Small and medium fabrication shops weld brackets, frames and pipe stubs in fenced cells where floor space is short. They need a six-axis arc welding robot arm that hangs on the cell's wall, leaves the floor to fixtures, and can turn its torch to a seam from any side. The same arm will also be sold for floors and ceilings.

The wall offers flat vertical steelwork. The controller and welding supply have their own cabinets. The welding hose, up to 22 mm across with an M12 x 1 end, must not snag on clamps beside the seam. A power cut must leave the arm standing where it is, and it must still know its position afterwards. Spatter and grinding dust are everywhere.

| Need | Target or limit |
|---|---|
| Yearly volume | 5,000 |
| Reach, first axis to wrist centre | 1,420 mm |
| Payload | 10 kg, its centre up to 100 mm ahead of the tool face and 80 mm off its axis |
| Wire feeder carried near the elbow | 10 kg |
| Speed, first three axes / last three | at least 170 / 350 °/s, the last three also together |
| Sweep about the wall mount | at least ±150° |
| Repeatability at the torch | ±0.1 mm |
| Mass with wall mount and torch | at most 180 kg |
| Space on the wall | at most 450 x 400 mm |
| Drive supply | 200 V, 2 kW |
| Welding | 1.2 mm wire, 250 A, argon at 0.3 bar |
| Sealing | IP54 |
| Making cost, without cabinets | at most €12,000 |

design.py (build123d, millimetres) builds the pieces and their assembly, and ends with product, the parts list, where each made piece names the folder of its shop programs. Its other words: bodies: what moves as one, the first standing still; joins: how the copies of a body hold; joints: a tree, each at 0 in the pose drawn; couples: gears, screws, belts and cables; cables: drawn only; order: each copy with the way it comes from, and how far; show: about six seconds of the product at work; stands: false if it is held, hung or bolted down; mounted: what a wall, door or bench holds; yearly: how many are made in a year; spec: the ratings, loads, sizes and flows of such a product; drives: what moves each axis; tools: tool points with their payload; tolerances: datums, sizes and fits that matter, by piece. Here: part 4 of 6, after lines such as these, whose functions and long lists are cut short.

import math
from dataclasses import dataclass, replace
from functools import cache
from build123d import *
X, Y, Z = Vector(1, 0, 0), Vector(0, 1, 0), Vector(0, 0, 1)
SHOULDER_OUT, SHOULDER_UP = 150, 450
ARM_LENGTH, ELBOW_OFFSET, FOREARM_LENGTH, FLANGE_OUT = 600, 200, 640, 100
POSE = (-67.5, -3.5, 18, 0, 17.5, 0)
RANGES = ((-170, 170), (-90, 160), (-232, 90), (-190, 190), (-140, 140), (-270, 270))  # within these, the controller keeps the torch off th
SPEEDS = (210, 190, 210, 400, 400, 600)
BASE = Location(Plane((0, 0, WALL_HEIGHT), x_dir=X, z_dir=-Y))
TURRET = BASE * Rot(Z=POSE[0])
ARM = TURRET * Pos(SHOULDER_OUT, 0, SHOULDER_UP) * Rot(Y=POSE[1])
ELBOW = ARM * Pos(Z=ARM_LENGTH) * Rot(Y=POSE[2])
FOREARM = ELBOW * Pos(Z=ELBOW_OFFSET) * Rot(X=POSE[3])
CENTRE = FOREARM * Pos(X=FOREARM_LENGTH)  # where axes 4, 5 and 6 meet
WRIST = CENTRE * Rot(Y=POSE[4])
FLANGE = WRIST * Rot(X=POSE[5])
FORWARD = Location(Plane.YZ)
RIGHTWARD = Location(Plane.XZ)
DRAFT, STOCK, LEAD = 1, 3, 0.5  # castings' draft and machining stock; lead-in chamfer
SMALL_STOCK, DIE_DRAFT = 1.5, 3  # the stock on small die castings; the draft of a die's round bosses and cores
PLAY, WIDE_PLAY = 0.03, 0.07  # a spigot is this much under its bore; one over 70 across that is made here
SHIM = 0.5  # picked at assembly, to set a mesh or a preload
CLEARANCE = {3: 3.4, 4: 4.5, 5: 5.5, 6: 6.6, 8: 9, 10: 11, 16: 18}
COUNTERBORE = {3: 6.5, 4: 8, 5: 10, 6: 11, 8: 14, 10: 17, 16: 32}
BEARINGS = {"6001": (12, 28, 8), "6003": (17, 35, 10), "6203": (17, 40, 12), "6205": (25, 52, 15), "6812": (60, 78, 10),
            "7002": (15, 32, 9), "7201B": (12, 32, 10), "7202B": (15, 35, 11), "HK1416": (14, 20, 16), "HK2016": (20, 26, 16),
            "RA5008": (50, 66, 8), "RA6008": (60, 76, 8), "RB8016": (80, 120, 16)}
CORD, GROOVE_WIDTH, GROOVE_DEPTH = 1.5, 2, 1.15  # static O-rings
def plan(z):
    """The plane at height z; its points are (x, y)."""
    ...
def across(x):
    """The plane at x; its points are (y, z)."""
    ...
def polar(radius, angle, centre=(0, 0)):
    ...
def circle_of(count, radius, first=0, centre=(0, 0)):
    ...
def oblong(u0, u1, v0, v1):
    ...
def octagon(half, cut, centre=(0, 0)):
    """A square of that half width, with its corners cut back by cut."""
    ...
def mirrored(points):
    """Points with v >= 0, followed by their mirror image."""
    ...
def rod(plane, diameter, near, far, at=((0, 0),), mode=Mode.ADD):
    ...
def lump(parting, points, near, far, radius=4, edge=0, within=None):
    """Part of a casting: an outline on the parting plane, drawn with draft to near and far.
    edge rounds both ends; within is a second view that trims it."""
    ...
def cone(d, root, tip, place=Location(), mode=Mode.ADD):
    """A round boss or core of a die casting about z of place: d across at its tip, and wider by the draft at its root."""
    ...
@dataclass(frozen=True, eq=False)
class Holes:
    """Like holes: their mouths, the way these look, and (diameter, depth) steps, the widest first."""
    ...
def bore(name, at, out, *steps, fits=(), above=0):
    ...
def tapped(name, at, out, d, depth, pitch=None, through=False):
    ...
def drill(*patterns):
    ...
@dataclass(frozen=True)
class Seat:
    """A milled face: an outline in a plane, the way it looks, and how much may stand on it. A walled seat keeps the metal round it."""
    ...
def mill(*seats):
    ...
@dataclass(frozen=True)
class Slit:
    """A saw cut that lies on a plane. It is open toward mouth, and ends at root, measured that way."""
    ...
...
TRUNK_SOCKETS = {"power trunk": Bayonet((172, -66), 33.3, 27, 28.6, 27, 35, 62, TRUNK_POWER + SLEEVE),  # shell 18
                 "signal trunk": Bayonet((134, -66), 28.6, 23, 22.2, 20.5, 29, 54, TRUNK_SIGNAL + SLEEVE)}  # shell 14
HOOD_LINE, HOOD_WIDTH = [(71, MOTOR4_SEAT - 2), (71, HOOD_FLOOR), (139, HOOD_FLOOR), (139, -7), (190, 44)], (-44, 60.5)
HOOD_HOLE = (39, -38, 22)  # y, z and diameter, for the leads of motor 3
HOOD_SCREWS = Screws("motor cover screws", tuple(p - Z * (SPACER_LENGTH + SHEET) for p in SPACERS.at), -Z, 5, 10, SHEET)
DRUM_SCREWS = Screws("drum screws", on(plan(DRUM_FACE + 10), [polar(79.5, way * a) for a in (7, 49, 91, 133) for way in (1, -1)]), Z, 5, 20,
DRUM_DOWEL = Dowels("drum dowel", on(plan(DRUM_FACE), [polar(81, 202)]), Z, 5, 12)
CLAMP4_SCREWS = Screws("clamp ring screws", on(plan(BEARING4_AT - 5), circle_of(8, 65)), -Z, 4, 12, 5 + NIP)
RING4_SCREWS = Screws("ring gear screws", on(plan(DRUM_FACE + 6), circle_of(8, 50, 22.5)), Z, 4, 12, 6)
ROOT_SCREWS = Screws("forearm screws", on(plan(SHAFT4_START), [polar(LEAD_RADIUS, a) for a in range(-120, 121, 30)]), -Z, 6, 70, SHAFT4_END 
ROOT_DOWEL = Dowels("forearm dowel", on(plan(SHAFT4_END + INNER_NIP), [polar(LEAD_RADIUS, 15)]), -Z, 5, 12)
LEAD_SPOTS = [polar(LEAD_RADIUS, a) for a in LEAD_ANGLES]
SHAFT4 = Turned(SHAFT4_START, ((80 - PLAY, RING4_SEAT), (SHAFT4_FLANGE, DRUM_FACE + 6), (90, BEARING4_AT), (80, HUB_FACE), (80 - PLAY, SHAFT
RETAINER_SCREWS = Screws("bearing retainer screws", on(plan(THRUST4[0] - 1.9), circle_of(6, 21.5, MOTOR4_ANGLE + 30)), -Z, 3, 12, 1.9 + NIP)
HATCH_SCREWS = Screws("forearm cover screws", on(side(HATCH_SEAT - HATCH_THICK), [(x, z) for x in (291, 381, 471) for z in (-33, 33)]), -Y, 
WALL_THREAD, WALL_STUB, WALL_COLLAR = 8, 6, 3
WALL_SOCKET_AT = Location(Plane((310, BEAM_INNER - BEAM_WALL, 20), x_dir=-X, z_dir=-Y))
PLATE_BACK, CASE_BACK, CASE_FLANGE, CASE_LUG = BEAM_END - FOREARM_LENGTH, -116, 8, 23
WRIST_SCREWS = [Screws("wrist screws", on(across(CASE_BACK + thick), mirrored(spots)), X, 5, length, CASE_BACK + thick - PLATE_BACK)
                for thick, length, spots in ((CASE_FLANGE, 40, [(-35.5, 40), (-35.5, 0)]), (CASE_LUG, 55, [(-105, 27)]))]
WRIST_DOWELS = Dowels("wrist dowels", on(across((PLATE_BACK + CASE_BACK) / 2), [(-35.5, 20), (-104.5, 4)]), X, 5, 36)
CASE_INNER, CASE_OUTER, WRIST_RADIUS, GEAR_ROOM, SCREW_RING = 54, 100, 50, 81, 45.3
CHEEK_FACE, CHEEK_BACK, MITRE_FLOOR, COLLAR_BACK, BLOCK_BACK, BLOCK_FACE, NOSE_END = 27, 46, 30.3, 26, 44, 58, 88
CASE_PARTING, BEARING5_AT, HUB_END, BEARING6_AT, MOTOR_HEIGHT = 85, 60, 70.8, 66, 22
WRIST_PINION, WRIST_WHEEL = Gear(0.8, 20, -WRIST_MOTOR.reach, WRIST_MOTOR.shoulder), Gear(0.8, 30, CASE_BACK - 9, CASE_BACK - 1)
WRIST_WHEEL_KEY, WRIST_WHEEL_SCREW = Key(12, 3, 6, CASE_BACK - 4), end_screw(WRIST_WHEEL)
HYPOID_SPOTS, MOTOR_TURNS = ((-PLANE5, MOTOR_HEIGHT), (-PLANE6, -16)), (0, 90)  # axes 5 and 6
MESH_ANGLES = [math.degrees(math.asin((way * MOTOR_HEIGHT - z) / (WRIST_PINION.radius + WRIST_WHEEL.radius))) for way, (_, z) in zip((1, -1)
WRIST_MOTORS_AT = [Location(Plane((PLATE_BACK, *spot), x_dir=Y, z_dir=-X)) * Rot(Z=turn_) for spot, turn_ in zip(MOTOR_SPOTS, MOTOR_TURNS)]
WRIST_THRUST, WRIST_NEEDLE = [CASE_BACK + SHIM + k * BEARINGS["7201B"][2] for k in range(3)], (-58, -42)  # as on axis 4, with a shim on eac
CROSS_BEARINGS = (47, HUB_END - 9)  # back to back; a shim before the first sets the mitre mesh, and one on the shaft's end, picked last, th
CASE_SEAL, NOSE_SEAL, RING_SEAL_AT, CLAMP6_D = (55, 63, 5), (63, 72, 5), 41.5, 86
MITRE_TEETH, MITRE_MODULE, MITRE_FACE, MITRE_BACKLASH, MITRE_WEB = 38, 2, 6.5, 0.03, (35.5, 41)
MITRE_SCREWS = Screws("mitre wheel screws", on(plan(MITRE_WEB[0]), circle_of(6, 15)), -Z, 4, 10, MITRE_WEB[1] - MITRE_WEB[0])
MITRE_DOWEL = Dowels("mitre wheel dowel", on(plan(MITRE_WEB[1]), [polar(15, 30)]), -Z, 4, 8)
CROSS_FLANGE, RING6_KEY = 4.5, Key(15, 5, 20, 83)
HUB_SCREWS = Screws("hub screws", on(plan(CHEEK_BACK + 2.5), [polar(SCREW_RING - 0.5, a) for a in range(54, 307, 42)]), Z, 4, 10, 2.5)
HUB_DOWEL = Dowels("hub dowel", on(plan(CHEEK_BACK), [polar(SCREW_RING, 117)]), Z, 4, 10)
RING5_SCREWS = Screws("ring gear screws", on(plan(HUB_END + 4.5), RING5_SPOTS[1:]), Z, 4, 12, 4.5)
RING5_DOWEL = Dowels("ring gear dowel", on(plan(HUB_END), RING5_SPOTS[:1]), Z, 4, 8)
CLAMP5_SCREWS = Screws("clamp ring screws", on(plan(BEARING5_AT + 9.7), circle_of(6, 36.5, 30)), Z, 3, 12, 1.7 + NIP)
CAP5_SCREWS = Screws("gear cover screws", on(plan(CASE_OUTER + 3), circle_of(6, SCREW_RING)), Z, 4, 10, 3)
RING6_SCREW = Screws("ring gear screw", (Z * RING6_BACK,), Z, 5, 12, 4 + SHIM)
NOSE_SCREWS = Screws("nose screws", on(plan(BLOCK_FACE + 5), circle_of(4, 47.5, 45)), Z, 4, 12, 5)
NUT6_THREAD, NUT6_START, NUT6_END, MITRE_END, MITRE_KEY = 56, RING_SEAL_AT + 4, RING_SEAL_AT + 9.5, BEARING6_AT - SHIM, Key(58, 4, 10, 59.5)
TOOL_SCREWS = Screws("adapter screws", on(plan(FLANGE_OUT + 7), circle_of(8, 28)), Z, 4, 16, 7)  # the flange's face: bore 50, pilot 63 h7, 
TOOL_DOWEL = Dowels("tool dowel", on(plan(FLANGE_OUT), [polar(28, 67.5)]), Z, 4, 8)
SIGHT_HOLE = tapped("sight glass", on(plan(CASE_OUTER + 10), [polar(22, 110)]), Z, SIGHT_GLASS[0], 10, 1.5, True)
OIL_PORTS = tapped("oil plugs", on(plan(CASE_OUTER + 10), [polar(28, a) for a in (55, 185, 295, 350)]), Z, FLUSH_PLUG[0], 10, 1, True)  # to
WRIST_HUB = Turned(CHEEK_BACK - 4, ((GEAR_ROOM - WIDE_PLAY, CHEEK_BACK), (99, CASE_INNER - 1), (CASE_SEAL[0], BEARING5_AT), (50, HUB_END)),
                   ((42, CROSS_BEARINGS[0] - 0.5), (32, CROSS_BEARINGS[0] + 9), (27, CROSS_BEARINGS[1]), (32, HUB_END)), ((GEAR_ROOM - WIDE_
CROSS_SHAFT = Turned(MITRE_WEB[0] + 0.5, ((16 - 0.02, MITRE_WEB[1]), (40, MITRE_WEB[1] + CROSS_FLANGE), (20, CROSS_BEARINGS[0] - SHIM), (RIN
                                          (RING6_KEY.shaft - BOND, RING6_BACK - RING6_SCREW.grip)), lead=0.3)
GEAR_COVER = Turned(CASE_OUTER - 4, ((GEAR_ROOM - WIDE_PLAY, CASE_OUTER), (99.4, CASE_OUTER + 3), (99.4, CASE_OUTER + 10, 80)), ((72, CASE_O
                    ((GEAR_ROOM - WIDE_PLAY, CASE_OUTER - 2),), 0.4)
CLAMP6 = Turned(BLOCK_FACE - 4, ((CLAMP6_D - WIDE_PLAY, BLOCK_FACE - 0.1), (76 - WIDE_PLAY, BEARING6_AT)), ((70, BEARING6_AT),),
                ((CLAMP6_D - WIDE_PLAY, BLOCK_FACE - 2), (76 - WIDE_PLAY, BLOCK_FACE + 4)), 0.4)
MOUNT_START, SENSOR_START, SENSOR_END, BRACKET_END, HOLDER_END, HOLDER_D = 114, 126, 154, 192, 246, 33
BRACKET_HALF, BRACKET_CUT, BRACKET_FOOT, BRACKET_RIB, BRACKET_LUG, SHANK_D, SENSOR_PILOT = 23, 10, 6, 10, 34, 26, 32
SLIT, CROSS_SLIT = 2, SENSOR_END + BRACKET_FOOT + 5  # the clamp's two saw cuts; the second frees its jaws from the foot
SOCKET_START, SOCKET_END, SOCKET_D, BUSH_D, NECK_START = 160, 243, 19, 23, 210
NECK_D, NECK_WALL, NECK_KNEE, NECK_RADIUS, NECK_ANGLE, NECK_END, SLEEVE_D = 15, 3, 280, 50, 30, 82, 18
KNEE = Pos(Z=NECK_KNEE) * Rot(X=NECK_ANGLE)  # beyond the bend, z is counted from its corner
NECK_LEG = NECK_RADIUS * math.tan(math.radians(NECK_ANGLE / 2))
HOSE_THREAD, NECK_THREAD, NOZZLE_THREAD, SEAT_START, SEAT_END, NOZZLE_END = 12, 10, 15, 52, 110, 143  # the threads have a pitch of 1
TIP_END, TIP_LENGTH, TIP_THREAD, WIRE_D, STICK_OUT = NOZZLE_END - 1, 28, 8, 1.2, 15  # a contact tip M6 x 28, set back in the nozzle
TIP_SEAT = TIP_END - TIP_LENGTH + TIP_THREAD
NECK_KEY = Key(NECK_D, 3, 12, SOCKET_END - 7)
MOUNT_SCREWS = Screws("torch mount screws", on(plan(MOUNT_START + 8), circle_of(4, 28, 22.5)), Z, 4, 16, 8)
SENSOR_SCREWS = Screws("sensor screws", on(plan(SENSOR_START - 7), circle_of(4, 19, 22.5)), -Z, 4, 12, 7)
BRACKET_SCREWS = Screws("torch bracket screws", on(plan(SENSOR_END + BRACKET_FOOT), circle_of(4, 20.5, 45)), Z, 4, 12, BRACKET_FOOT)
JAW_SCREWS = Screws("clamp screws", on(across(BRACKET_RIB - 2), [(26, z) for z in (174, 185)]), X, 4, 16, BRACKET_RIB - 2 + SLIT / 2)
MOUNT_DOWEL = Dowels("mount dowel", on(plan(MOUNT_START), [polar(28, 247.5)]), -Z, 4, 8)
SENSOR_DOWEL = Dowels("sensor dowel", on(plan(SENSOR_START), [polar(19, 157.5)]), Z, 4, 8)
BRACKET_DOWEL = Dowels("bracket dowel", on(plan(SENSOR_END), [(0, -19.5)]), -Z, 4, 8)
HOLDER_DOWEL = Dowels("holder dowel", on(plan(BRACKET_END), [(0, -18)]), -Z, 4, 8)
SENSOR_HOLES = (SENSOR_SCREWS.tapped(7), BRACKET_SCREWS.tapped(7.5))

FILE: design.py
INSERT, INSERT_PITCH = (MOUNT_SCREWS.d, 6, 8), 0.75  # steel threads in the adapter
INSERT_HOLES = tapped("inserts", MOUNT_SCREWS.tapped().at, Z, INSERT[1], MOUNT_START - FLANGE_OUT, INSERT_PITCH, True)
KNOB_AT, AIR_AT = (Rot(Z=angle) * Pos(HOLDER_D / 2, 0, z) * FORWARD for angle, z in ((-12, 218), (60, 206)))
AIR_TURN = 150  # the elbow looks round the holder, toward the knob
SIDE_PORT_AT = Rot(Z=-34) * Pos(33, 0, MOUNT_START + 7.5) * FORWARD  # for a hose package that runs outside; here it is blanked
SENSOR_STUB, SENSOR_RADIUS, SENSOR_ANGLE = 4.5, 18, 67.5  # the sensor's socket, on its rear face beside the hose
SENSOR_SOCKET_AT = Pos(*polar(SENSOR_RADIUS, SENSOR_ANGLE), SENSOR_START) * Rot(X=180)
SENSOR_PLUG = Turned(0, ((6.5, 15), (5.5, 20)), ((SENSOR_STUB, STUB), (0, 20)), lead=0.3)
STUD_END, DRAW_HOME = -4.5, 0.2  # the point's seat lies so far before the knob, which therefore draws the neck on to its O-ring
POINT_TIP = (NECK_D - HOLDER_D) / 2 - 1 + DRAW_HOME


def cross_hole(name, at, skin, d, depth, lead=0):
    """Under the knob or the air elbow, from a piece's diameter skin."""
    return Holes(name, (Z * (skin - HOLDER_D) / 2,), Z, ((d, depth),), lead=lead).moved(at)


ADAPTER = Turned(FLANGE_OUT - 4, ((73, MOUNT_START + 2),), ((NOSE_SEAL[0] + 0.05, FLANGE_OUT), (44, MOUNT_START), (66, MOUNT_START + 2)))
ADAPTER_HOLES = (TOOL_SCREWS.through(MOUNT_START - FLANGE_OUT - TOOL_SCREWS.grip), INSERT_HOLES, replace(TOOL_DOWEL.slip(), lead=0), MOUNT_DOWEL.slip())
MOUNT = Turned(MOUNT_START, ((66 - 0.05, SENSOR_START + 2),), ((26, SENSOR_START), (46, SENSOR_START + 2)))
MOUNT_HOLES = (MOUNT_SCREWS.through(6), SENSOR_SCREWS.through(5), MOUNT_DOWEL.holes(), SENSOR_DOWEL.holes(),
               Holes("sensor plug", (SENSOR_SOCKET_AT.position,), Z, ((7.5, SENSOR_START - MOUNT_START),)), tapped("side port", [Z * 0], Z, 8, 21, 1, True).moved(SIDE_PORT_AT))
BRACKET_SEATS = [Seat("foot", plan(SENSOR_END), -Z, oblong(-40, 40, -40, 40)), Seat("front face", plan(BRACKET_END), Z, oblong(-40, 40, -40, 40))]
BRACKET_HOLES = [bore("pilot and clamp bore", Z * SENSOR_END, -Z, (SENSOR_PILOT, 2.5), (SHANK_D, BRACKET_END - SENSOR_END), fits=(SENSOR_PILOT, SHANK_D)), bore("clamp bore", Z * BRACKET_END, Z, (SHANK_D, LEAD + 0.1)),
                 BRACKET_DOWEL.holes(), HOLDER_DOWEL.slip(), BRACKET_SCREWS.from_behind(BRACKET_FOOT + 1), Holes("spot faces", tuple(p + Z for p in BRACKET_SCREWS.at), Z, ((COUNTERBORE[4], 1),), above=1),
                 JAW_SCREWS.through(2), JAW_SCREWS.tapped(BRACKET_RIB - SLIT / 2)]
BRACKET_SLITS = [Slit("cross slit", plan(CROSS_SLIT), Y, 0, SLIT), Slit("clamp slit", across(-SLIT / 2), Y, 0, SLIT)]
HOLDER = Turned(SOCKET_START + 4, ((SHANK_D - PLAY, BRACKET_END), (46, BRACKET_END + 7), (HOLDER_D, 228), (HOLDER_D, HOLDER_END, 26)), ((21, BRACKET_END + 2), (BUSH_D, HOLDER_END)))
HOLDER_HOLES = (HOLDER_DOWEL.holes(1, 4.5), *(tapped(name, [Z * 0], Z, 6, 6, through=True).moved(at) for name, at in (("neck clamp", KNOB_AT), ("air elbow", AIR_AT))))
BUSH = Turned(SOCKET_START, ((21 - 0.2, BRACKET_END + 2), (BUSH_D - 0.06, HOLDER_END)), ((17, BRACKET_END + 4), (SOCKET_D, HOLDER_END)), lead=0.3)
BUSH_HOLES = (cross_hole("knob's point", KNOB_AT, BUSH_D, CLEARANCE[6], 3), cross_hole("air port", AIR_AT, BUSH_D, 3, 3))
SOCKET = Turned(SOCKET_START, ((17 - 0.2, BRACKET_END + 4), (SOCKET_D - 0.06, SOCKET_END)), ((NECK_D - 2 * NECK_WALL, NECK_START - GROOVE_DEPTH), (13.2, NECK_START), (NECK_D + PLAY, SOCKET_END)), lead=0.3)
SOCKET_HOLES = (tapped("hose nipple", [Z * SOCKET_START], -Z, HOSE_THREAD, 10, 1), cross_hole("knob's point", KNOB_AT, SOCKET_D, 5, 3), cross_hole("air port", AIR_AT, SOCKET_D, 3, 6))
KEY_SLOT = Seat("key slot with its lead-in", across(NECK_D / 2 - 1), X,
                [(v, SOCKET_END + u) for u, v in mirrored([(7, 4), (2, 4), (-2, NECK_KEY.width / 2 + 0.01), (-14, NECK_KEY.width / 2 + 0.01)])], 4, True, 1.3)
KNOB_POINT = Turned(POINT_TIP, ((2.4, POINT_TIP + 1, 4.4), (4.4, STUD_END)), lead=0.2)
NECK_HOLES = (tapped("diffuser", [Z * NECK_END], Z, NECK_THREAD, 14, 1).moved(KNEE), cross_hole("seat of the knob's point", Pos(Z=DRAW_HOME) * KNOB_AT, NECK_D, 2, 1.5, 1.2))
JACKET = Turned(NECK_LEG + 1, ((20, 28), (20.6, SEAT_START - 1)), ((NECK_D - 0.09, SEAT_START - 1),), lead=0.3)  # shut in between the bend and the mica tube
MICA_TUBE = Turned(SEAT_START - 1, ((SLEEVE_D - 0.15, NECK_END + 2),), ((NECK_D + 0.15, NECK_END + 2),), lead=0.3)  # set in ceramic cement on both sides
NOZZLE_SEAT = Turned(SEAT_START, ((20.6, 60), (22, SEAT_END)), ((SLEEVE_D, SEAT_END - 12), (NOZZLE_THREAD - 2, SEAT_END - 2), (NOZZLE_THREAD + 0.2, SEAT_END)), lead=0.4)
NOZZLE_SEAT_HOLES = (tapped("nozzle", [Z * (SEAT_END - 2)], Z, NOZZLE_THREAD, 10, 1, True),)
NOZZLE = Turned(SEAT_END - 11, ((NOZZLE_THREAD, SEAT_END), (18, SEAT_END + 3), (16, NOZZLE_END - 7), (16, NOZZLE_END, 14.6)), ((12, SEAT_END + 1), (13, NOZZLE_END)), lead=0.2, threads=((NOZZLE_THREAD, 1, SEAT_END - 11, SEAT_END - 1.6),))
DIFFUSER = Turned(NECK_END - 12, ((NECK_THREAD, NECK_END), (13.5, NECK_END + 8), (9.5, TIP_SEAT)), ((5, TIP_SEAT),), ((NECK_THREAD, NECK_END - 1),), 0.3, ((NECK_THREAD, 1, NECK_END - 12, NECK_END - 1.6),))
DIFFUSER_FLATS = [Seat("flat for an 8 mm spanner", across(4 * way), X * way, oblong(-9, 9, SEAT_END, TIP_SEAT - 6), 2, True, 3.2) for way in (1, -1)]
DIFFUSER_HOLES = (tapped("contact tip", [Z * TIP_SEAT], Z, 6, TIP_THREAD + 2, through=True), Holes("gas ports", (Vector(4.75, 0, TIP_SEAT - 14),), X, ((2.5, 9.5),)))


@cache
def make_collision_sensor():
    with BuildPart() as sensor:
        turn(Turned(SENSOR_START, ((46 - PLAY, SENSOR_START + 10), (38, SENSOR_START + 12), (43, SENSOR_END - 12), (38, SENSOR_END - 10), (48, SENSOR_END), (SENSOR_PILOT - PLAY, SENSOR_END + 2)),
                    ((26, SENSOR_END + 2),)))
        lead_in(SENSOR_STUB, -1, STUB, place=SENSOR_SOCKET_AT)
        drill(*SENSOR_HOLES, SENSOR_DOWEL.slip(), BRACKET_DOWEL.slip())
    return sensor.part


@cache
def bracket_casting():
    """A foot, and on it a hub with four ribs; the top rib runs out into the clamp's lug."""
    parting, half, rib, more = plan(SENSOR_END - SMALL_STOCK), BRACKET_HALF, BRACKET_RIB, SMALL_STOCK
    foot = octagon(half + 0.5, BRACKET_CUT)
    right = [(rib, -half), (rib, -rib, 3.5), (half, -rib), (half, rib), (rib, rib, 3.5), (rib, BRACKET_LUG)]
    with BuildPart() as bracket:
        add(lump(parting, foot, 0, more + BRACKET_FOOT + 1, 3))
        add(lump(parting, [*right, *((-x, *rest) for x, *rest in right[::-1])], 0, BRACKET_END - SENSOR_END + 2 * more, 2))
        cone(SHANK_D - 7, BRACKET_END + more, SENSOR_END - more, mode=Mode.SUBTRACT)
    return bracket.part


@cache
def make_torch_bracket():
    with BuildPart() as bracket:
        add(bracket_casting())
        mill(*BRACKET_SEATS)
        drill(*BRACKET_HOLES)
        for slit in BRACKET_SLITS:
            slit.cut()
    return bracket.part


@cache
def make_neck_socket():
    with BuildPart() as socket:
        turn(SOCKET)
        mill(KEY_SLOT)
        drill(*SOCKET_HOLES)
    return socket.part


def bent_tube(d, bore_d, start, end):
    with BuildLine() as path:
        FilletPolyline((0, 0, start), KNEE.position, (KNEE * Pos(Z=end)).position, radius=NECK_RADIUS)
    with BuildSketch(plan(start)) as ring:
        Circle(d / 2)
        Circle(bore_d / 2, mode=Mode.SUBTRACT)
    sweep(ring.sketch, path=path.line)


@cache
def make_swan_neck():
    with BuildPart() as neck:
        bent_tube(NECK_D, NECK_D - 2 * NECK_WALL, NECK_START, NECK_END)
        mill(NECK_KEY.slot())
        drill(*NECK_HOLES)
    return neck.part


@cache
def make_neck_sleeve():
    with BuildPart() as sleeve:
        bent_tube(SLEEVE_D, NECK_D - 0.1, SOCKET_END, JACKET.start)
    return sleeve.part


@cache
def make_diffuser():
    with BuildPart() as diffuser:
        turn(DIFFUSER)
        mill(*DIFFUSER_FLATS)
        drill(*DIFFUSER_HOLES)
    return diffuser.part

@cache
def make_contact_tip():
    with BuildPart() as tip:
        turn(Turned(TIP_END - TIP_LENGTH, ((6, TIP_SEAT), (8, TIP_END - 8), (8, TIP_END, 5)), ((WIRE_D + 0.2, TIP_END),), lead=0.3))
    return tip.part


@cache
def make_clamp_knob():
    with BuildPart() as knob:
        turn(Turned(STUD_END, ((6, 4), (12, 10), (22, 22)), lead=0.4))
        rod(Plane.XY, 5, 10, 22, circle_of(8, 12), Mode.SUBTRACT)
    return knob.part


@cache
def make_air_elbow():
    with BuildPart() as elbow:
        with BuildLine() as path:
            FilletPolyline((0, 0, 0.2), (0, 0, 15), (*polar(19, AIR_TURN), 15), radius=8)
        with BuildSketch(plan(0.2)):
            Circle(6.5)
        sweep(path=path.line)
        lead_in(6, STUD_END, 1)
    return elbow.part


@cache
def make_blanking_cap():
    with BuildPart() as cap:
        turn(Turned(-8, ((8, 0), (10, 4), (24, 7))))
    return cap.part


# ---------------------------------------------------------------- putting it together

AT, BODIES, JOINS, JOINTS, COUPLES, DRIVES, STANDARD = {}, {"base": []}, [], [], [], [], {}
CREAM, WHITE, RED, BLACK = "#f2f1e4 paint", "#dde1f0 paint", "#e00808 paint", "#141416 paint"
HERE = Location()
REACH = 60  # how far a small piece comes
# Screws are set in thread lock, which also seals those in through holes. It would crack the motors' caps, so theirs have a nylon patch;
# the earth screws stay bare, on serrated washers.
LOCKING = {"cap screws": ", nylon patch", "battery box screws": ", nylon patch", "board screws": "", "earth screw": "", "battery lid screws": ""}


def numbers(vector):
    return [round(v, 4) for v in vector]


def heading(frame, direction):
    return numbers((frame * Pos(direction)).position - frame.position)


class Bench:
    """Pieces that go together in one frame, step by step. They belong to one body, unless they name another."""

    def __init__(self, name, body, frame):
        self.name, self.body, self.frame, self.steps = name, body, frame, []

    def also(self, body, frame=None):
        """The same bench, for the pieces of another body."""
        other = Bench(self.name, body, frame or self.frame)
        other.steps = self.steps
        return other

    def copy(self, piece, place=HERE, body=None):
        AT.setdefault(piece, []).append(self.frame * place)
        BODIES.setdefault(body or self.body, []).append(f"{piece}-{len(AT[piece])}")
        return BODIES[body or self.body][-1]

    def step(self, copies, way=None, travel=REACH):
        """travel is a length along way, or several moves."""
        if isinstance(travel, tuple):
            self.steps.append({"put": copies, "path": [heading(self.frame, move) for move in travel]})
        else:
            self.steps.append({"put": copies, "from": heading(self.frame, way), "travel": travel} if way else {"put": copies})
        return copies

    def put(self, piece, way=None, *places, travel=REACH, press=None, bond=None, body=None):
        copies = self.step([self.copy(piece, place, body) for place in places or [HERE]], way, travel)
        JOINS.extend([copy, press or bond, "press" if press else "glue"] for copy in copies if press or bond)
        return copies[0]

    def fit(self, group, way=None, travel=REACH):
        self.steps.append({"group": group.name, "steps": group.steps})
        self.step([f"@{group.name}"], way, travel)

    def standard(self, piece, bought, way, *places, travel=REACH, press=None, bond=None, **words):
        STANDARD[piece] = {"bought": bought, **words}
        return self.put(piece, way, *places, travel=travel, press=press, bond=bond)

    def screw(self, screws, travel=None):
        size = f"M{screws.d}x{screws.length}"
        piece = f"Screw {size}" + LOCKING.get(screws.name, ", thread lock")
        self.standard(piece, f"ISO4762 {size}", screws.out, *screws.places(), travel=travel or screws.length + REACH, finish="blackened steel" if screws.d < 16 else "zinc steel")

    def dowel(self, pins, seat, way=1):
        # An m6 pin in an H7 hole is drawn at its nominal size
        self.standard(f"Dowel {pins.d}x{pins.length}", f"ISO2338 {pins.d}x{pins.length}", pins.out * way, *pins.places(), press=seat)

    def key(self, key, press=None, travel=REACH):
        size = f"{key.width}x{key.width}x{key.length}"
        self.standard(f"Key {size}", f"parallel key DIN 6885 A {size}", X, Pos(key.floor, 0, key.middle), travel=travel, press=press, material="steel C45", finish="steel")

    def o_ring(self, d, z, way, place=HERE):
        """In a groove of a spigot of diameter d."""
        size = f"{math.floor(2 * (d - 2 * GROOVE_DEPTH)) / 2:g}x{CORD}"
        self.standard(f"O-ring {size}", f"ORING {size}", way, place * Pos(Z=z), material="rubber NBR", finish="black rubber")

    def seal(self, sizes, place, way, seat):
        size = "x".join(map(str, sizes))
        self.standard(f"Lip seal {size}", f"radial shaft seal {size} NBR", way, place, press=seat, material="rubber NBR", finish="black rubber")

    def shim(self, d, big, z, way):
        self.standard(f"Shim {d}x{big}", f"shim ring {d}x{big}x{SHIM}", way, Pos(Z=z), material="spring steel", finish="steel")

    def needles(self, code, z, seat):
        self.standard(f"Needle bearing {code}", "drawn cup needle roller bearing {}, {}x{}x{}".format(code, *BEARINGS[code]), -Z, Pos(Z=z), travel=2 * REACH, press=seat,
                      material="bearing steel 100Cr6", finish="steel")

    def wheel(self, piece, screw, shaft):
        wheel = self.put(piece, -Z, bond=shaft)
        self.put("Wheel washer", -Z, Pos(screw.at[0]))
        self.screw(screw)
        return wheel

    def earth(self, screw, toward):
        lug = Location(Plane(screw.at[0] - screw.out * screw.grip, x_dir=toward, z_dir=screw.out))
        self.put("Earth lug", screw.out, lug)
        self.put("Serrated washer", screw.out, lug * Pos(Z=LUG_THICK))
        self.screw(screw)

    def unit(self, way, *pieces):
        """The parts of one bought unit."""
        self.step([self.copy(piece) for piece in pieces], way)

    def bearing(self, code, place, way, inner, outer, travel=REACH):
        """inner and outer: the body of each ring, and the copy that it is pressed on to or into, if any."""
        # A pressed inner ring sits on a k5 journal, which is drawn at its nominal size
        d, big, width = BEARINGS[code]
        kind = {"R": "crossed roller bearing", "6": "ball bearing", "7": "angular contact ball bearing"}[code[0]]
        words = {"bought": f"BEARING {code}"} if code[0] == "6" and d <= 25 else {"bought": f"{kind} {code}, {d}x{big}x{width}", "material": "bearing steel 100Cr6", "finish": "steel"}
        rings = []
        for ring, (body, seat) in (("inner", inner), ("outer", outer)):
            STANDARD[f"Bearing {code} {ring} ring"] = words
            rings.append(self.copy(f"Bearing {code} {ring} ring", place, body))
            JOINS.extend([[rings[-1], seat, "press"]] * bool(seat))
        self.step(rings, way, travel)


def hinge(name, on_body, moves, frame, axis, **more):
    JOINTS.append({"name": name, "type": "hinge", "on": on_body, "moves": moves, "at": numbers(frame.position), "axis": heading(frame, axis), **more})


def couple(follows, drive, ratio, *between, **more):
    COUPLES.append({"follows": follows, "drive": drive, "ratio": ratio, "between": list(between), **more})


def drive(axis, stator, rotor):
    rated, peak = TORQUES[axis - 1]
    DRIVES.append({"joint": f"axis {axis}", "by": [stator, rotor], "rated": rated, "peak": peak, "speed": SPEEDS[axis - 1], "brake": True, **({"with": "axis 5"} if axis == 6 else {})})


def flipped(z):
    return Pos(Z=z) * Rot(X=180)


LINKS = ("base", "turret", "lower arm", "elbow", "forearm", "wrist", "flange")
# Rated and peak, N m. Axes 1 and 2 are rated as their reducers are, the others by their motors; the controller holds the peaks to what reducers and gears bear.
TORQUES = ((490, 1225), (412, 1029), (214, 612), (66, 132), (34, 58), (18, 24))
RATIOS = (-32.54, 126, -137, 45, 60, 33)  # the reducers and hypoid sets, input against output
for number, (frame, axis, (low, high), now) in enumerate(zip((TURRET * Pos(Z=BASE_TOP), ARM, ELBOW, FOREARM, WRIST, FLANGE), (Z, Y, Y, X, Y, X), RANGES, POSE)):
    hinge(f"axis {number + 1}", LINKS[number], LINKS[number + 1], frame, axis, range=[low - now, high - now])


def build_motor(m, axis, link, frame, shaft_turn=0, socket_turn=0):
    """Motors 1 to 3. Returns the motor's bench, and the same for what goes on its shaft."""
    body, spin = f"rotor {axis}", Rot(Z=shaft_turn)
    hinge(body, link, body, frame, Z)
    motor = Bench(f"motor {axis}", link, frame)
    shield = motor.put(f"{m.name} front shield")
    motor.seal((BEARINGS[m.bearings[0]][0], *m.seal), flipped(m.seal[1] - SPIGOT_HEIGHT), -Z, shield)
    rotor = Bench(body, body, frame * spin)
    shaft = rotor.put(f"{m.name} shaft")
    magnets = rotor.put(f"{m.name} rotor", Z, travel=m.shield_end, bond=shaft)
    rotor.bearing(m.bearings[0], Pos(Z=FRONT_BEARING), -Z, (body, shaft), (link, shield), m.reach + REACH)
    rotor.key(m.brake_key)
    housing = Bench(f"stator {axis}", link, frame)
    shell = housing.put(f"{m.name} frame")
    drive(axis, housing.put(f"{m.name} stator", -Z, travel=m.frame_end, bond=shell), magnets)
    cap = Bench(f"cap {axis}", link, frame)
    cap.put(f"{m.name} cap")
    wall = cap.also(link, frame * m.encoder_socket)
    encoder, power = ("Elbow encoder", "Elbow power") if m.low else ("Encoder", "Power")
    sockets = [wall.put(f"{encoder} socket", Z, Rot(Z=socket_turn))]
    wall.put("Socket nut", -Z, Pos(Z=-CAP_WALL - 3), travel=12)
    motor.fit(rotor, Z, m.reach + REACH)
    motor.fit(housing, Z, m.dome)
    motor.step([motor.copy(f"{m.name} brake"), motor.copy(f"{m.name} brake disc", spin, body)], Z, 2 * REACH)
    motor.bearing(m.bearings[1], Pos(Z=m.rear_bearing), Z, (body, shaft), (link, None))
    motor.put(f"{m.name} preload spring", Z, Pos(Z=m.shield_end - SPRING_FLOOR - WAVE))
    motor.put(f"{m.name} rear shield", Z)
    motor.screw(m.brake_screws)
    motor.screw(m.ties)
    _, disc = motor.step([motor.copy(f"{m.name} encoder"), motor.copy(f"{m.name} code disc", spin, body)], Z)
    JOINS.append([disc, shaft, "glue"])
    motor.screw(m.encoder_screws)
    motor.fit(cap, Z)
    motor.screw(m.cap_screws)
    sockets.append(motor.put(f"{power} socket", X, m.power_socket * Rot(Z=socket_turn)))
    if m.low:
        motor.screw(BLOCK_SCREWS.moved(m.power_socket))
    for name, socket, place in zip((encoder, power), sockets, (m.encoder_socket, m.power_socket)):
        motor.put(f"{name} plug", X if m.low else Vector(*polar(1, 90 + socket_turn)), place * Rot(Z=socket_turn), press=socket)
    motor.o_ring(m.spigot, -SPIGOT_HEIGHT / 2, -Z)
    shaft_end = motor.also(body, frame * spin)
    shaft_end.key(m.key)
    return motor, shaft_end


def build_servo(m, axis, link, frame, shaft_turn, pinion):
    """Motors 4 to 6, each with its pinion."""
    body, motor = f"rotor {axis}", Bench(f"motor {axis}", link, frame)
    hinge(body, link, body, frame, Z)
    parts = motor.step([motor.copy(f"{m.name} {part}") for part in ("case", "stator", "brake", "encoder")]
                       + [motor.copy(f"{m.name} shaft seal", flipped(m.seal[2] - SERVO_PILOT)), motor.copy(f"{m.name} rotor", Rot(Z=shaft_turn), body)])
    drive(axis, parts[1], parts[-1])
    for plug, (_, place) in m.sockets.items():
        motor.put(plug, Plane(place).z_dir, place, press=parts[3 if place.position.Z > m.length - 18 else 0])
    rotor = motor.also(body, frame * Rot(Z=shaft_turn))
    rotor.key(m.key)
    return motor, rotor.put(pinion, -Z, bond=parts[-1])


def fit_servo(plate, m, motor, place):
    """On an O-ring that lies in the pilot's corner."""
    seat = plate.also(plate.body, plate.frame * place)
    seat.o_ring(m.spigot - 1, -SERVO_PILOT - GROOVE_DEPTH / 2, Z)
    seat.fit(motor, Z)
    seat.screw(m.mount, m.length)


def build_reducer(r, axis, case, carrier, follower, *gear):
    """A reducer with its O-rings and dowels. case and carrier are one bench; follower is its input's body, and gear the input's piece and place."""
    parts = [case.copy(f"{r.name} case"), carrier.copy(f"{r.name} carrier"), *(carrier.copy(f"{r.name} cycloid disc", Pos(Z=z)) for z in r.discs),
             *(carrier.copy(f"{r.name} main bearing", Pos(Z=z)) for z in r.bearings),
             *(carrier.copy(f"{r.name} crankshaft", Pos(*spot)) for spot in circle_of(3, r.crank_radius)), case.copy(*gear, follower)]
    case.step(parts)
    couple(follower, f"axis {axis}", RATIOS[axis - 1], parts[-1], parts[1], unit=True)
    case.o_ring(r.spigot, r.end + 3.5, Z)
    case.dowel(r.case_dowel, parts[0], -1)
    carrier.o_ring(r.carrier, CARRIER_PILOT / 2, -Z)
    carrier.dowel(r.carrier_dowel, parts[1], -1)


def fit_joint(bench, r, m, axis, reducer_at, motor_at, carrier_at, screw_length, socket_turn=0):
    """Axes 2 and 3: the reducer from the right, its motor from the left, and the screw that draws the input gear on to the shaft."""
    body, unit = f"rotor {axis}", Bench(r.name.lower(), bench.body, bench.frame * reducer_at)
    build_reducer(r, axis, unit, unit.also("lower arm", ARM * carrier_at), body, f"{r.name} input gear", reducer_at.inverse() * motor_at)
    bench.fit(unit, -Y, 2 * REACH)
    bench.screw(r.case_screws.moved(reducer_at))
    bench.fit(build_motor(m, axis, bench.body, bench.frame * motor_at, socket_turn=socket_turn)[0], Y, 2 * REACH)
    bench.screw(m.mount.moved(motor_at), m.dome)
    bench.also(body, bench.frame * motor_at).screw(draw_screw(r, m, (motor_at.position - reducer_at.position).length, screw_length))


def fit_stop(bench, pin, height, casting):
    bench.put("Stop buffer", Z, Pos(Z=height), press=bench.put(pin, Z, press=casting))


def build_base():
    panel = Bench("connector plate", "base", BASE)
    plate = panel.put("Connector plate")
    outward = [Location(Plane((PANEL_FACE, *spot), x_dir=Y, z_dir=-X)) for spot in (*CONNECTORS_AT, BATTERY_AT)]
    panel.standard("Standoff", f"STANDOFF M3x{STANDOFF}", -X, *(Pos(PANEL_FACE, *spot) * FORWARD for spot in BOARD_POSTS), press=plate)
    panel.put("Backup board", X, Pos(PANEL_FACE + STANDOFF, *BOARD_AT) * FORWARD)
    panel.screw(BOARD_SCREWS)
    panel.put("Power connector", -X, outward[0])
    panel.put("Signal connector", -X, outward[1])
    panel.screw(CONNECTOR_SCREWS)
    panel.earth(EARTH_SCREW, Y)
    panel.put("Frame post", X, *FRAME_POSTS.places())
    panel.unit(X, "Harness frame", "Harness frame insert")
    panel.screw(FRAME_SCREWS)
    panel.put("Battery box", -X, outward[2])
    panel.screw(BOX_SCREWS)
    panel.standard("Cell", "CELL AA", -X, *(outward[2] * Pos(*spot) * (flipped(CONNECTOR_FLANGE) if k % 2 else Pos(Z=CONNECTOR_FLANGE - CELL_LENGTH)) for k, spot in enumerate(CELL_SPOTS)))
    panel.put("Battery lid", -X, outward[2])
    panel.screw(BATTERY_SCREWS)
    tube = Bench("cable tube", "base", BASE * REDUCER1_AT)
    steel = tube.put("Cable tube")
    tube.put("Tube liner", -Z, travel=3 * REACH, bond=steel)
    tube.o_ring(*CABLE_TUBE.grooves[0], Z)
    base = Bench("robot", "base", BASE)
    casting = base.put("Base")
    base.fit(tube, Z)
    JOINS.append([steel, casting, "press"])
    fit_stop(base.also("base", BASE * Pos(-STOP1_RADIUS, 0, BASE_TOP)), "Axis 1 stop pin", STOP1_HEIGHT, casting)
    base.earth(MAIN_EARTH_SCREW, -X)
    base.fit(panel, -X, 2 * REACH)
    base.screw(PANEL_SCREWS)
    return base


def build_turret():
    turret = Bench("turret", "turret", TURRET)
    hinge("centre gear", "turret", "centre gear", TURRET * Pos(Z=CENTRE_GEAR.near), Z)
    build_reducer(REDUCER1, 1, turret.also("turret", TURRET * REDUCER1_AT), turret.also("base", BASE * REDUCER1_AT), "centre gear", "Reducer 1 sun", REDUCER1_AT.inverse())
    sun = turret.also("centre gear")
    wheel = sun.put("Centre gear", Z)
    sun.screw(CENTRE_GEAR_SCREWS)
    sun.bearing("6812", Pos(Z=GEAR_ROOF), Z, ("centre gear", "Reducer 1 sun-1"), ("turret", "Turret-1"))
    casting = turret.put("Turret", Z, travel=2 * REACH)
    turret.screw(REDUCER1.case_screws.moved(REDUCER1_AT))
    turret.seal(TUBE_SEAL, flipped(TUBE_SEAL_AT + TUBE_SEAL[2]), Z, casting)
    turret.unit(Z, "Harness gland", "Harness gland insert")
    turret.screw(GLAND_SCREWS)
    motor, rotor = build_motor(LARGE, 1, "turret", TURRET * MOTOR1_AT, 90)
    couple("rotor 1", "centre gear", -CENTRE_GEAR.teeth / PINION1.teeth, rotor.put("Axis 1 pinion", -Z), wheel)
    rotor.put("Pinion washer", -Z, Pos(PINION1_SCREW.at[0]))
    rotor.screw(PINION1_SCREW)
    turret.fit(motor, Z, 2 * REACH)
    turret.screw(MOTOR1_SCREWS, LARGE.dome)
    fit_joint(turret, REDUCER2, LARGE, 2, REDUCER2_AT, MOTOR2_AT, CARRIER2_AT, 40)
    for spot in STOP2_AT:
        fit_stop(turret.also("turret", TURRET * Pos(spot) * RIGHTWARD), "Axis 2 stop pin", STOP2_HEIGHT, casting)
    for way in (GREASE1, GREASE2):
        turret.put("Grease nipple", way.out, *way.places())
    for _, thread in OUTLETS1:
        turret.put("Screw plug", thread.out, *thread.places())
    turret.put("Clamp post", Z, *CLAMP_POST_HOLES.places())
    for half in (Rot(X=180), HERE):
        turret.put("Harness clamp", Z, Pos(*TURRET_CLAMP, TRUNK_LEVEL) * half)
    turret.screw(TURRET_CLAMP_SCREWS)
    turret.put("Cover post", Z, *POST_HOLE.places())
    turret.put("Cable cover", Z, travel=4 * REACH)
    turret.screw(COVER_SCREWS)
    turret.screw(POST_SCREW)
    return turret


def build_forearm():
    """With the bearing and the ring gear of axis 4."""
    frame = FOREARM * FORWARD
    shaft = Bench("hollow shaft", "forearm", frame)
    hollow = shaft.put("Hollow shaft")
    shaft.put("Axis 4 ring shim", -Z)
    shaft.put("Axis 4 ring gear", -Z)
    shaft.screw(RING4_SCREWS)
    shaft.dowel(ROOT_DOWEL, hollow, -1)
    drum = Bench("forearm", "elbow", ELBOW * DRUM_AT)
    front = drum.put("Drum front")
    drum.seal(DRUM_SEAL, flipped(DRUM_FRONT), Z, front)
    drum.bearing("RB8016", Pos(Z=BEARING4_AT), -Z, ("forearm", None), ("elbow", None))
    drum.put("Axis 4 clamp ring", -Z)
    drum.screw(CLAMP4_SCREWS)
    drum.fit(shaft, -Z)
    forearm = drum.also("forearm", frame)
    forearm.o_ring(*SHAFT4.grooves[0], Z)
    beam = Bench("forearm beam", "forearm", frame)
    casting = beam.put("Forearm", None, FORWARD.inverse())
    beam.put("Wear sleeve", -Z, Pos(Z=HUB_FACE + 3), press=casting)
    beam.put("Hose liner", -Z, Pos(Z=HUB_FACE + HUB_PILOT), travel=2 * REACH, bond=casting)
    forearm.fit(beam, Z)
    forearm.screw(ROOT_SCREWS)
    bushes = [forearm.put("Lead bush", -Z, Pos(*spot, GUIDE_FACE), travel=2 * REACH, bond=casting) for spot in LEAD_SPOTS]
    tube = forearm.put("Guide tube", -Z, press=hollow)
    JOINS.extend([bush, tube, "glue"] for bush in bushes)
    return drum


def build_elbow():
    elbow = Bench("elbow", "elbow", ELBOW)
    casing = elbow.put("Elbow casing")
    fit_joint(elbow, REDUCER3, MEDIUM, 3, REDUCER3_AT, MOTOR3_AT, CARRIER3_AT, 60, 180)
    elbow.seal(LOOP_SEAL, DRUM_AT * Pos(Z=LOOP_END), X, casing)
    elbow.o_ring(DRUM_PILOT - 2, DRUM_FACE - 5 - GROOVE_DEPTH / 2, X, DRUM_AT)
    elbow.dowel(DRUM_DOWEL.moved(DRUM_AT), casing)
    elbow.fit(build_forearm(), X, 2 * REACH)
    elbow.screw(DRUM_SCREWS.moved(DRUM_AT))
    leads = elbow.also("forearm", FOREARM * FORWARD)
    leads.put("Lead keeper", -Z, Pos(KEEPER_SCREW.at[0]))
    leads.screw(KEEPER_SCREW)
    elbow.put("Entry seal", -X, press=casing)
    cover = Bench("drum cover", "elbow", ELBOW)
    cover.put("Felt ring", X, DRUM_AT, bond=cover.put("Drum cover"))
    elbow.fit(cover, -X)
    elbow.standard("Countersunk screw M4x12, thread lock", "ISO10642 M4x12", -X, *DRUM_COVER_SCREWS.places(), finish=RED)
    pinion = Bench("hypoid pinion 4", "pinion 4", ELBOW * Pos(*HYPOID4_AT) * Rot(Z=MOTOR4_ANGLE + 180 / WHEEL4.teeth))
    hinge("pinion 4", "elbow", "pinion 4", pinion.frame * Pos(Z=WHEEL4.near), Z)
    shaft = pinion.put("Axis 4 hypoid pinion")
    couple("pinion 4", "axis 4", RATIOS[3], shaft, "Axis 4 ring gear-1", unit=True)
    for z in THRUST4[1::-1]:
        pinion.bearing("7202B", Pos(Z=z), -Z, ("pinion 4", shaft), ("elbow", None))
    pinion.key(WHEEL4_KEY)
    seat = elbow.also("elbow", ELBOW * Pos(*HYPOID4_AT))
    seat.needles("HK2016", NEEDLE4[0], casing)
    seat.shim(29, 35, THRUST4[2], -Z)
    seat.fit(pinion, -Z, 2 * REACH)
    seat.put("Bearing retainer", -Z)
    seat.screw(RETAINER_SCREWS)
    wheel = elbow.also("pinion 4", pinion.frame).wheel("Axis 4 wheel", WHEEL4_SCREW, shaft)
    plate = Bench("motor plate", "elbow", ELBOW)
    slab = plate.put("Motor plate")
    motor, gear = build_servo(MOTOR4, 4, "elbow", ELBOW * MOTOR4_AT, 180 - MOTOR4_ANGLE, "Axis 4 pinion")
    couple("rotor 4", "pinion 4", WHEEL4.teeth / PINION4.teeth, gear, wheel)
    fit_servo(plate, MOTOR4, motor, MOTOR4_AT)
    plate.put("Lead grommet", Z, press=slab)
    sockets = []
    for name, s in TRUNK_SOCKETS.items():
        sockets.append(plate.put(f"{name.capitalize()} socket", -Z, s.place))
        plate.screw(s.screws.moved(s.place))
    elbow.dowel(MOTOR_PLATE_DOWELS, casing)
    elbow.fit(plate, -Z)
    elbow.screw(MOTOR_PLATE_SCREWS)
    elbow.put("Spacer", -Z, *SPACERS.places())
    hood = Bench("motor cover", "elbow", ELBOW)
    hood.put("Motor cover")
    hood.put("Grommet", -X, Pos(HOOD_LINE[0][0], *HOOD_HOLE[:2]) * FORWARD)
    elbow.fit(hood, -Z, 2 * REACH)
    elbow.screw(HOOD_SCREWS)
    for (name, s), socket in zip(TRUNK_SOCKETS.items(), sockets):
        elbow.put(f"{name.capitalize()} plug", -Z, s.place, press=socket)
    elbow.put("Screw plug", Y, *OIL_HOLE.places())
    elbow.put("Grease nipple", -Z, *GREASE3.places())
    return elbow


def build_gear_case():
    case = Bench("gear case", "forearm", CENTRE)
    casting = case.put("Gear case")
    case.seal(CASE_SEAL, RIGHTWARD * Pos(Z=CASE_INNER), Y, casting)
    case.bearing("RA5008", RIGHTWARD * Pos(Z=BEARING5_AT), -Y, ("wrist", None), ("forearm", None))
    case.put("Axis 5 clamp ring", -Y, RIGHTWARD)
    case.screw(CLAMP5_SCREWS.moved(RIGHTWARD))
    case.also("wrist", WRIST * RIGHTWARD).shim(50, 55, BEARING5_AT + 8, Z)
    case.put("Axis 5 ring gear", -Y, Rot(Y=POSE[4]) * RIGHTWARD, body="wrist")
    plate = Bench("wrist plate", "forearm", CENTRE)
    plate.put("Wrist plate")
    for axis, spot, angle, motor_at, turn_, leader in zip((5, 6), HYPOID_SPOTS, MESH_ANGLES, WRIST_MOTORS_AT, MOTOR_TURNS, ("axis 5", "cross shaft")):
        body = f"pinion {axis}"
        pinion = Bench(f"hypoid {body}", body, CENTRE * Pos(0, *spot) * FORWARD * Rot(Z=angle + 180 / WRIST_WHEEL.teeth))
        hinge(body, "forearm", body, pinion.frame * Pos(Z=CASE_BACK), Z)
        shaft = pinion.put(f"Axis {axis} hypoid pinion")
        couple(body, leader, RATIOS[axis - 1], shaft, f"Axis {axis} ring gear-1", unit=True)  # pinion 6 turns with axis 5 too, which the controller makes up for
        for z in WRIST_THRUST[1::-1]:
            pinion.bearing("7201B", Pos(Z=z), -Z, (body, shaft), ("forearm", None))
        pinion.key(WRIST_WHEEL_KEY)
        wheel = pinion.wheel("Wrist wheel", WRIST_WHEEL_SCREW, shaft)
        seat = case.also("forearm", pinion.frame)
        seat.needles("HK1416", WRIST_NEEDLE[0], casting)
        seat.shim(26, 32, WRIST_THRUST[2], -Z)
        seat.fit(pinion, -Z, 2 * REACH)
        seat.shim(26, 32, CASE_BACK, -Z)
        motor, gear = build_servo(WRIST_MOTOR, axis, "forearm", CENTRE * motor_at, 180 - angle - turn_, "Wrist pinion")
        couple(f"rotor {axis}", body, WRIST_WHEEL.teeth / WRIST_PINION.teeth, gear, wheel)
        fit_servo(plate, WRIST_MOTOR, motor, motor_at)
    case.dowel(WRIST_DOWELS, casting, -1)
    case.fit(plate, -X)
    return case


CROSS_SHAFT_AT = WRIST * RIGHTWARD * Rot(Z=180 / MITRE_TEETH)

def build_wrist():
    flange = Bench("tool flange", "flange", FLANGE * FORWARD)
    spindle = flange.put("Tool flange")
    flange.bearing("RA6008", Pos(Z=BEARING6_AT), -Z, ("flange", None), ("wrist", None))
    clamp = Bench("clamp ring", "wrist", flange.frame)
    clamp.put("Axis 6 clamp ring")
    for groove, way in zip(CLAMP6.grooves, (-Z, Z)):
        clamp.o_ring(*groove, way)
    flange.fit(clamp, -Z)
    flange.shim(58, 65, MITRE_END, -Z)
    flange.key(MITRE_KEY, travel=(X * 3, -Z * REACH))
    ring = flange.put("Mitre ring", -Z, bond=spindle)
    flange.put("Axis 6 lock nut", -Z)
    flange.seal(CASE_SEAL, flipped(RING_SEAL_AT), -Z, ring)
    flange.dowel(TOOL_DOWEL, spindle)
    nose = Bench("nose", "wrist", WRIST * FORWARD)
    nose.seal(NOSE_SEAL, flipped(NOSE_END - 1), -Z, nose.put("Nose"))
    cross = Bench("cross shaft", "cross shaft", CROSS_SHAFT_AT)
    hinge("cross shaft", "wrist", "cross shaft", WRIST * Pos(Y=-CHEEK_BACK), Y)
    shaft = cross.put("Cross shaft")
    cross.dowel(MITRE_DOWEL, shaft)
    couple("cross shaft", "axis 6", 1, cross.put("Mitre wheel", -Z), ring)
    cross.screw(MITRE_SCREWS)
    cross.shim(15, 21, CROSS_BEARINGS[0] - SHIM, Z)
    cross.bearing("7002", Pos(Z=CROSS_BEARINGS[0]), Z, ("cross shaft", shaft), ("wrist", None))
    hub = Bench("wrist hub", "wrist", WRIST * RIGHTWARD)
    spindle = hub.put("Wrist hub")
    hub.o_ring(*WRIST_HUB.grooves[0], -Z)
    hub.dowel(RING5_DOWEL, spindle)
    hub.fit(cross, -Z)
    hub.bearing("7002", Pos(Z=CROSS_BEARINGS[1]), Z, ("cross shaft", shaft), ("wrist", None))
    wrist = Bench("wrist", "wrist", WRIST)
    housing = wrist.put("Wrist housing")
    wrist.put("Seal sleeve", X, FORWARD, press=housing)
    wrist.fit(flange, X)
    wrist.fit(nose, X)
    wrist.screw(NOSE_SCREWS.moved(FORWARD))
    wrist.dowel(HUB_DOWEL.moved(RIGHTWARD), housing)
    wrist.fit(hub, -Y)
    wrist.screw(HUB_SCREWS.moved(RIGHTWARD))
    return wrist


def fit_torch(flange):
    adapter = Bench("adapter", "flange", flange.frame)
    adapter.put("Insulating adapter")
    adapter.put("Threaded insert", Z, *(Pos(p - Z * INSERT[2]) for p in INSERT_HOLES.at))
    flange.fit(adapter, Z)
    flange.screw(TOOL_SCREWS)
    mount = Bench("torch mount", "flange", flange.frame)
    plate = mount.put("Torch mount")
    mount.dowel(MOUNT_DOWEL, plate)
    mount.dowel(SENSOR_DOWEL, plate)
    holder = Bench("neck holder", "flange", flange.frame)
    shell = holder.put("Neck holder")
    holder.dowel(HOLDER_DOWEL, shell)
    holder.put("Neck socket", Z, travel=2 * REACH, bond=holder.put("Insulating bush", Z, travel=2 * REACH, bond=shell))  # potted in epoxy, on a jig that sets the key slot to the dowel
    holder.o_ring(12.5, NECK_START - GROOVE_DEPTH / 2, Z)
    torch = Bench("torch", "flange", flange.frame)
    sensor = torch.put("Collision sensor")
    torch.fit(mount, -Z)
    torch.screw(SENSOR_SCREWS)
    torch.put("Sensor plug", -Z, SENSOR_SOCKET_AT, press=sensor)
    flange.fit(torch, Z)
    flange.screw(MOUNT_SCREWS, 2 * REACH)
    bracket = Bench("torch bracket", "flange", flange.frame)
    clamp = bracket.put("Torch bracket")
    bracket.dowel(BRACKET_DOWEL, clamp)
    flange.fit(bracket, Z)
    flange.screw(BRACKET_SCREWS)
    flange.fit(holder, Z)
    flange.screw(JAW_SCREWS)
    JOINS.append([clamp, shell, "clamp"])
    neck = Bench("swan neck", "flange", flange.frame)
    tube = neck.put("Swan neck")
    sleeve = neck.copy("Neck sleeve")
    neck.steps.append({"put": [sleeve], "along": tube})
    JOINS.append([sleeve, tube, "press"])
    neck.key(NECK_KEY, tube)
    end = neck.also("flange", flange.frame * KNEE)
    end.put("Neck jacket", Z, travel=3 * REACH, press=tube)
    end.put("Nozzle seat", Z, bond=end.put("Mica tube", Z, bond=tube))
    for piece in ("Gas diffuser", "Contact tip", "Gas nozzle"):
        end.put(piece, Z, travel=2 * REACH)
    flange.fit(neck, Z)
    flange.also("flange", flange.frame * KNOB_AT).unit(Z, "Clamp knob", "Clamp knob point")
    for piece, place in (("Air elbow", AIR_AT), ("Blanking cap", SIDE_PORT_AT)):
        flange.also("flange", flange.frame * place).put(piece, Z)


def build_robot():
    # Liquid gasket seals what has no O-ring: the base's rim, the washer rings and their screws' heads, the harness gland, the motors' caps, the covers of drum
    # and forearm, and the motor, wrist and connector plates. The carriers' faces are put together dry
    base = build_base()
    base.fit(build_turret(), Z, 3 * REACH)
    base.screw(REDUCER1.carrier_screws.moved(REDUCER1_AT), BASE_TOP + REACH)
    base.put("Wall plate", -Z)
    for feet, aside in ((slice(0, 2), -Y), (slice(2, 4), Y)):
        moves = (Z * REACH, aside * PLATE_WIDTH)
        base.standard("Washer M16", "ISO7089 M16", Z, *FOOT_SEATS.places()[feet], travel=moves)
        base.screw(replace(FOOT_SCREWS, at=FOOT_SCREWS.at[feet]), moves)
    arm = base.also("lower arm", ARM)
    arm.put("Lower arm", -Y)
    arm.put("Axis 2 washer ring", -Y, CARRIER2_AT)
    arm.screw(REDUCER2.carrier_screws.moved(CARRIER2_AT))
    arm.fit(build_elbow(), Y)
    arm.put("Axis 3 washer ring", -Y, CARRIER3_AT)
    arm.screw(REDUCER3.carrier_screws.moved(CARRIER3_AT))
    clamps = [Pos(0, CLAMP_SEAT, z) * RIGHTWARD for z in CLAMP_HEIGHTS], [Location(Plane(FLANK_PAD, x_dir=-Z, z_dir=X))]
    for places, screws in zip(clamps, (CLAMP_SCREWS, FLANK_SCREWS)):
        for half in (flipped(CLAMP_THICK / 2), Pos(Z=CLAMP_THICK / 2)):
            arm.put("Harness clamp", screws.out, *(place * half for place in places))
        arm.screw(screws)
    arm.put("Screw plug", -Y, *(thread.places()[0] for _, thread in ARM_OUTLETS))
    forearm = base.also("forearm", CENTRE)
    forearm.fit(build_gear_case(), X, 3 * REACH)
    for screws in WRIST_SCREWS:
        forearm.screw(screws)
    forearm.fit(build_wrist(), Y, 2 * REACH)
    base.also("wrist", WRIST * RIGHTWARD).screw(RING5_SCREWS)
    cross = base.also("cross shaft", CROSS_SHAFT_AT)
    cross.shim(15, 21, HUB_END, Z)
    cross.key(RING6_KEY, travel=(X * 3.5, Z * REACH))
    cross.shim(6, 14, CROSS_SHAFT.outside[-1][1], Z)
    cross.put("Axis 6 ring gear", Z, bond="Cross shaft-1")
    cross.screw(RING6_SCREW)
    cover = Bench("gear cover", "forearm", CENTRE * RIGHTWARD)
    cover.put("Gear cover")
    cover.put("Sight glass", Z, *SIGHT_HOLE.places())
    cover.o_ring(*GEAR_COVER.grooves[0], -Z)
    cover.put("Flush plug", Z, *OIL_PORTS.places())
    forearm.fit(cover, -Y)
    forearm.screw(CAP5_SCREWS.moved(RIGHTWARD))
    hatch = base.also("forearm", FOREARM)
    hatch.put("Sensor wall plug", -Y, WALL_SOCKET_AT * Pos(Z=WALL_COLLAR), travel=(-Y * 20, X * 15 - Z * 10, -Y * REACH), press=hatch.put("Sensor wall socket", -Y, WALL_SOCKET_AT, travel=2 * REACH))
    hatch.put("Forearm cover", -Y)
    hatch.screw(HATCH_SCREWS)
    fit_torch(base.also("flange", FLANGE * FORWARD))
    return base.steps


ORDER = build_robot()


# ---------------------------------------------------------------- harness

FRAMES = dict(zip(LINKS, (BASE, TURRET, ARM, ELBOW, FOREARM, WRIST, FLANGE)))
BEND = 3.1  # in diameters
SENSOR_BIGHT = 40


def over(link, *points, frame=None):
    """Corners of a cable's way that are fast to a link."""
    return [(link, ((frame or FRAMES[link]) * Pos(p)).position) for p in points]


def cable(d, *legs, finish="black rubber"):
    """Corners are rounded."""
    way = [corner for leg in legs for corner in leg]
    runs = [(b[1] - a[1]).normalized() for a, b in zip(way, way[1:])]
    through = [(*way[0], runs[0])]
    for (link, point, *own), before, after in zip(way[1:], runs, runs[1:]):
        leg = 0 if own else BEND * d * math.tan(math.radians(before.get_angle(after)) / 2)
        through += [(link, point - before * leg, before), (link, point + after * leg, after)] if leg > 0.3 else [(link, point, *(own or [after]))]
    through.append((*way[-1], runs[-1]))
    return {"d": d, "finish": finish, "through": [[link, numbers(point), numbers(run)] for link, point, run in through]}


def up_the_tube(name, top, *legs):
    """From a connector's back through the harness frame, axis 1 and the gland, up to top. Between frame and gland, where it twists,
    the cable has no jacket: its cores lie loose and greased in a braided sleeve."""
    d, start, spot = HARNESS[name]
    x, y, _ = (BASE.inverse() * TURRET * Pos(*spot)).position
    return cable(d, over("base", (PANEL_FACE + 14, *start), (-62, *start), (x, y, start[1]), (x, y, BASE_TOP - 30)), over("turret", (*spot, GLAND_FOOT), (*spot, top)), *legs)


def plug_of(link, motor_at, socket, size):
    return over(link, (size / 2 + 17, 0, size / 2 + 2), frame=FRAMES[link] * motor_at * socket)


def block_of(socket, block, out):
    """The last corner of a lead of motor 3, and its end in the low plug."""
    length, _, height = block
    return over("elbow", *((x, 0, (BLOCK_FLANGE + height) / 2) for x in (out, length / 2)), frame=ELBOW * MOTOR3_AT * socket * Rot(Z=180))


def trunk(name, clamp, plane, rear, low):
    """A trunk and its silicone-glass spatter sleeve. From the turret's clamp it swings round the arm's hub, and twists about axis 2; clamps lead it up the outer face.
    Beyond the last it hangs in a loop, which winds on to the smooth case of reducer 3, beside the other trunk's, as the elbow turns; its plug's back shell grips the end."""
    d, socket, face, (x, y, z) = HARNESS[name][0], TRUNK_SOCKETS[name], CLAMP_SEAT - CLAMP_THICK / 2, Vector(FLANK_PAD) + Vector(CLAMP_THICK / 2, 0, -clamp)
    out, start = TURRET_CLAMP[0] + clamp, TURRET_CLAMP[1] + CLAMP_WIDTH / 2
    sleeve = cable(d + SLEEVE, over("turret", (out, start, TRUNK_LEVEL), (out, -92, TRUNK_LEVEL), (out + 8, -134, 348), (out + 40, clamp - 215, 348 - clamp / 2), (SHOULDER_OUT + clamp, clamp / 2 - 220, 385 - clamp)),
                   over("lower arm", (clamp, face - 18, 60), (clamp, face, CLAMP_HEIGHTS[0] - 45), (clamp, face, CLAMP_HEIGHTS[-1] + 55 - clamp), (x, face + 2 + clamp / 4, z), (x, plane, z)),
                   over("elbow", (rear, plane, low), (socket.at[0], plane, low), (*socket.at, MOTOR4_SEAT - socket.length - 50), (*socket.at, MOTOR4_SEAT - socket.length)), finish="grey rubber")
    core = up_the_tube(name, TRUNK_LEVEL, over("turret", (out, start, TRUNK_LEVEL)))
    return {**core, "through": core["through"][:-1] + sleeve["through"]}, sleeve
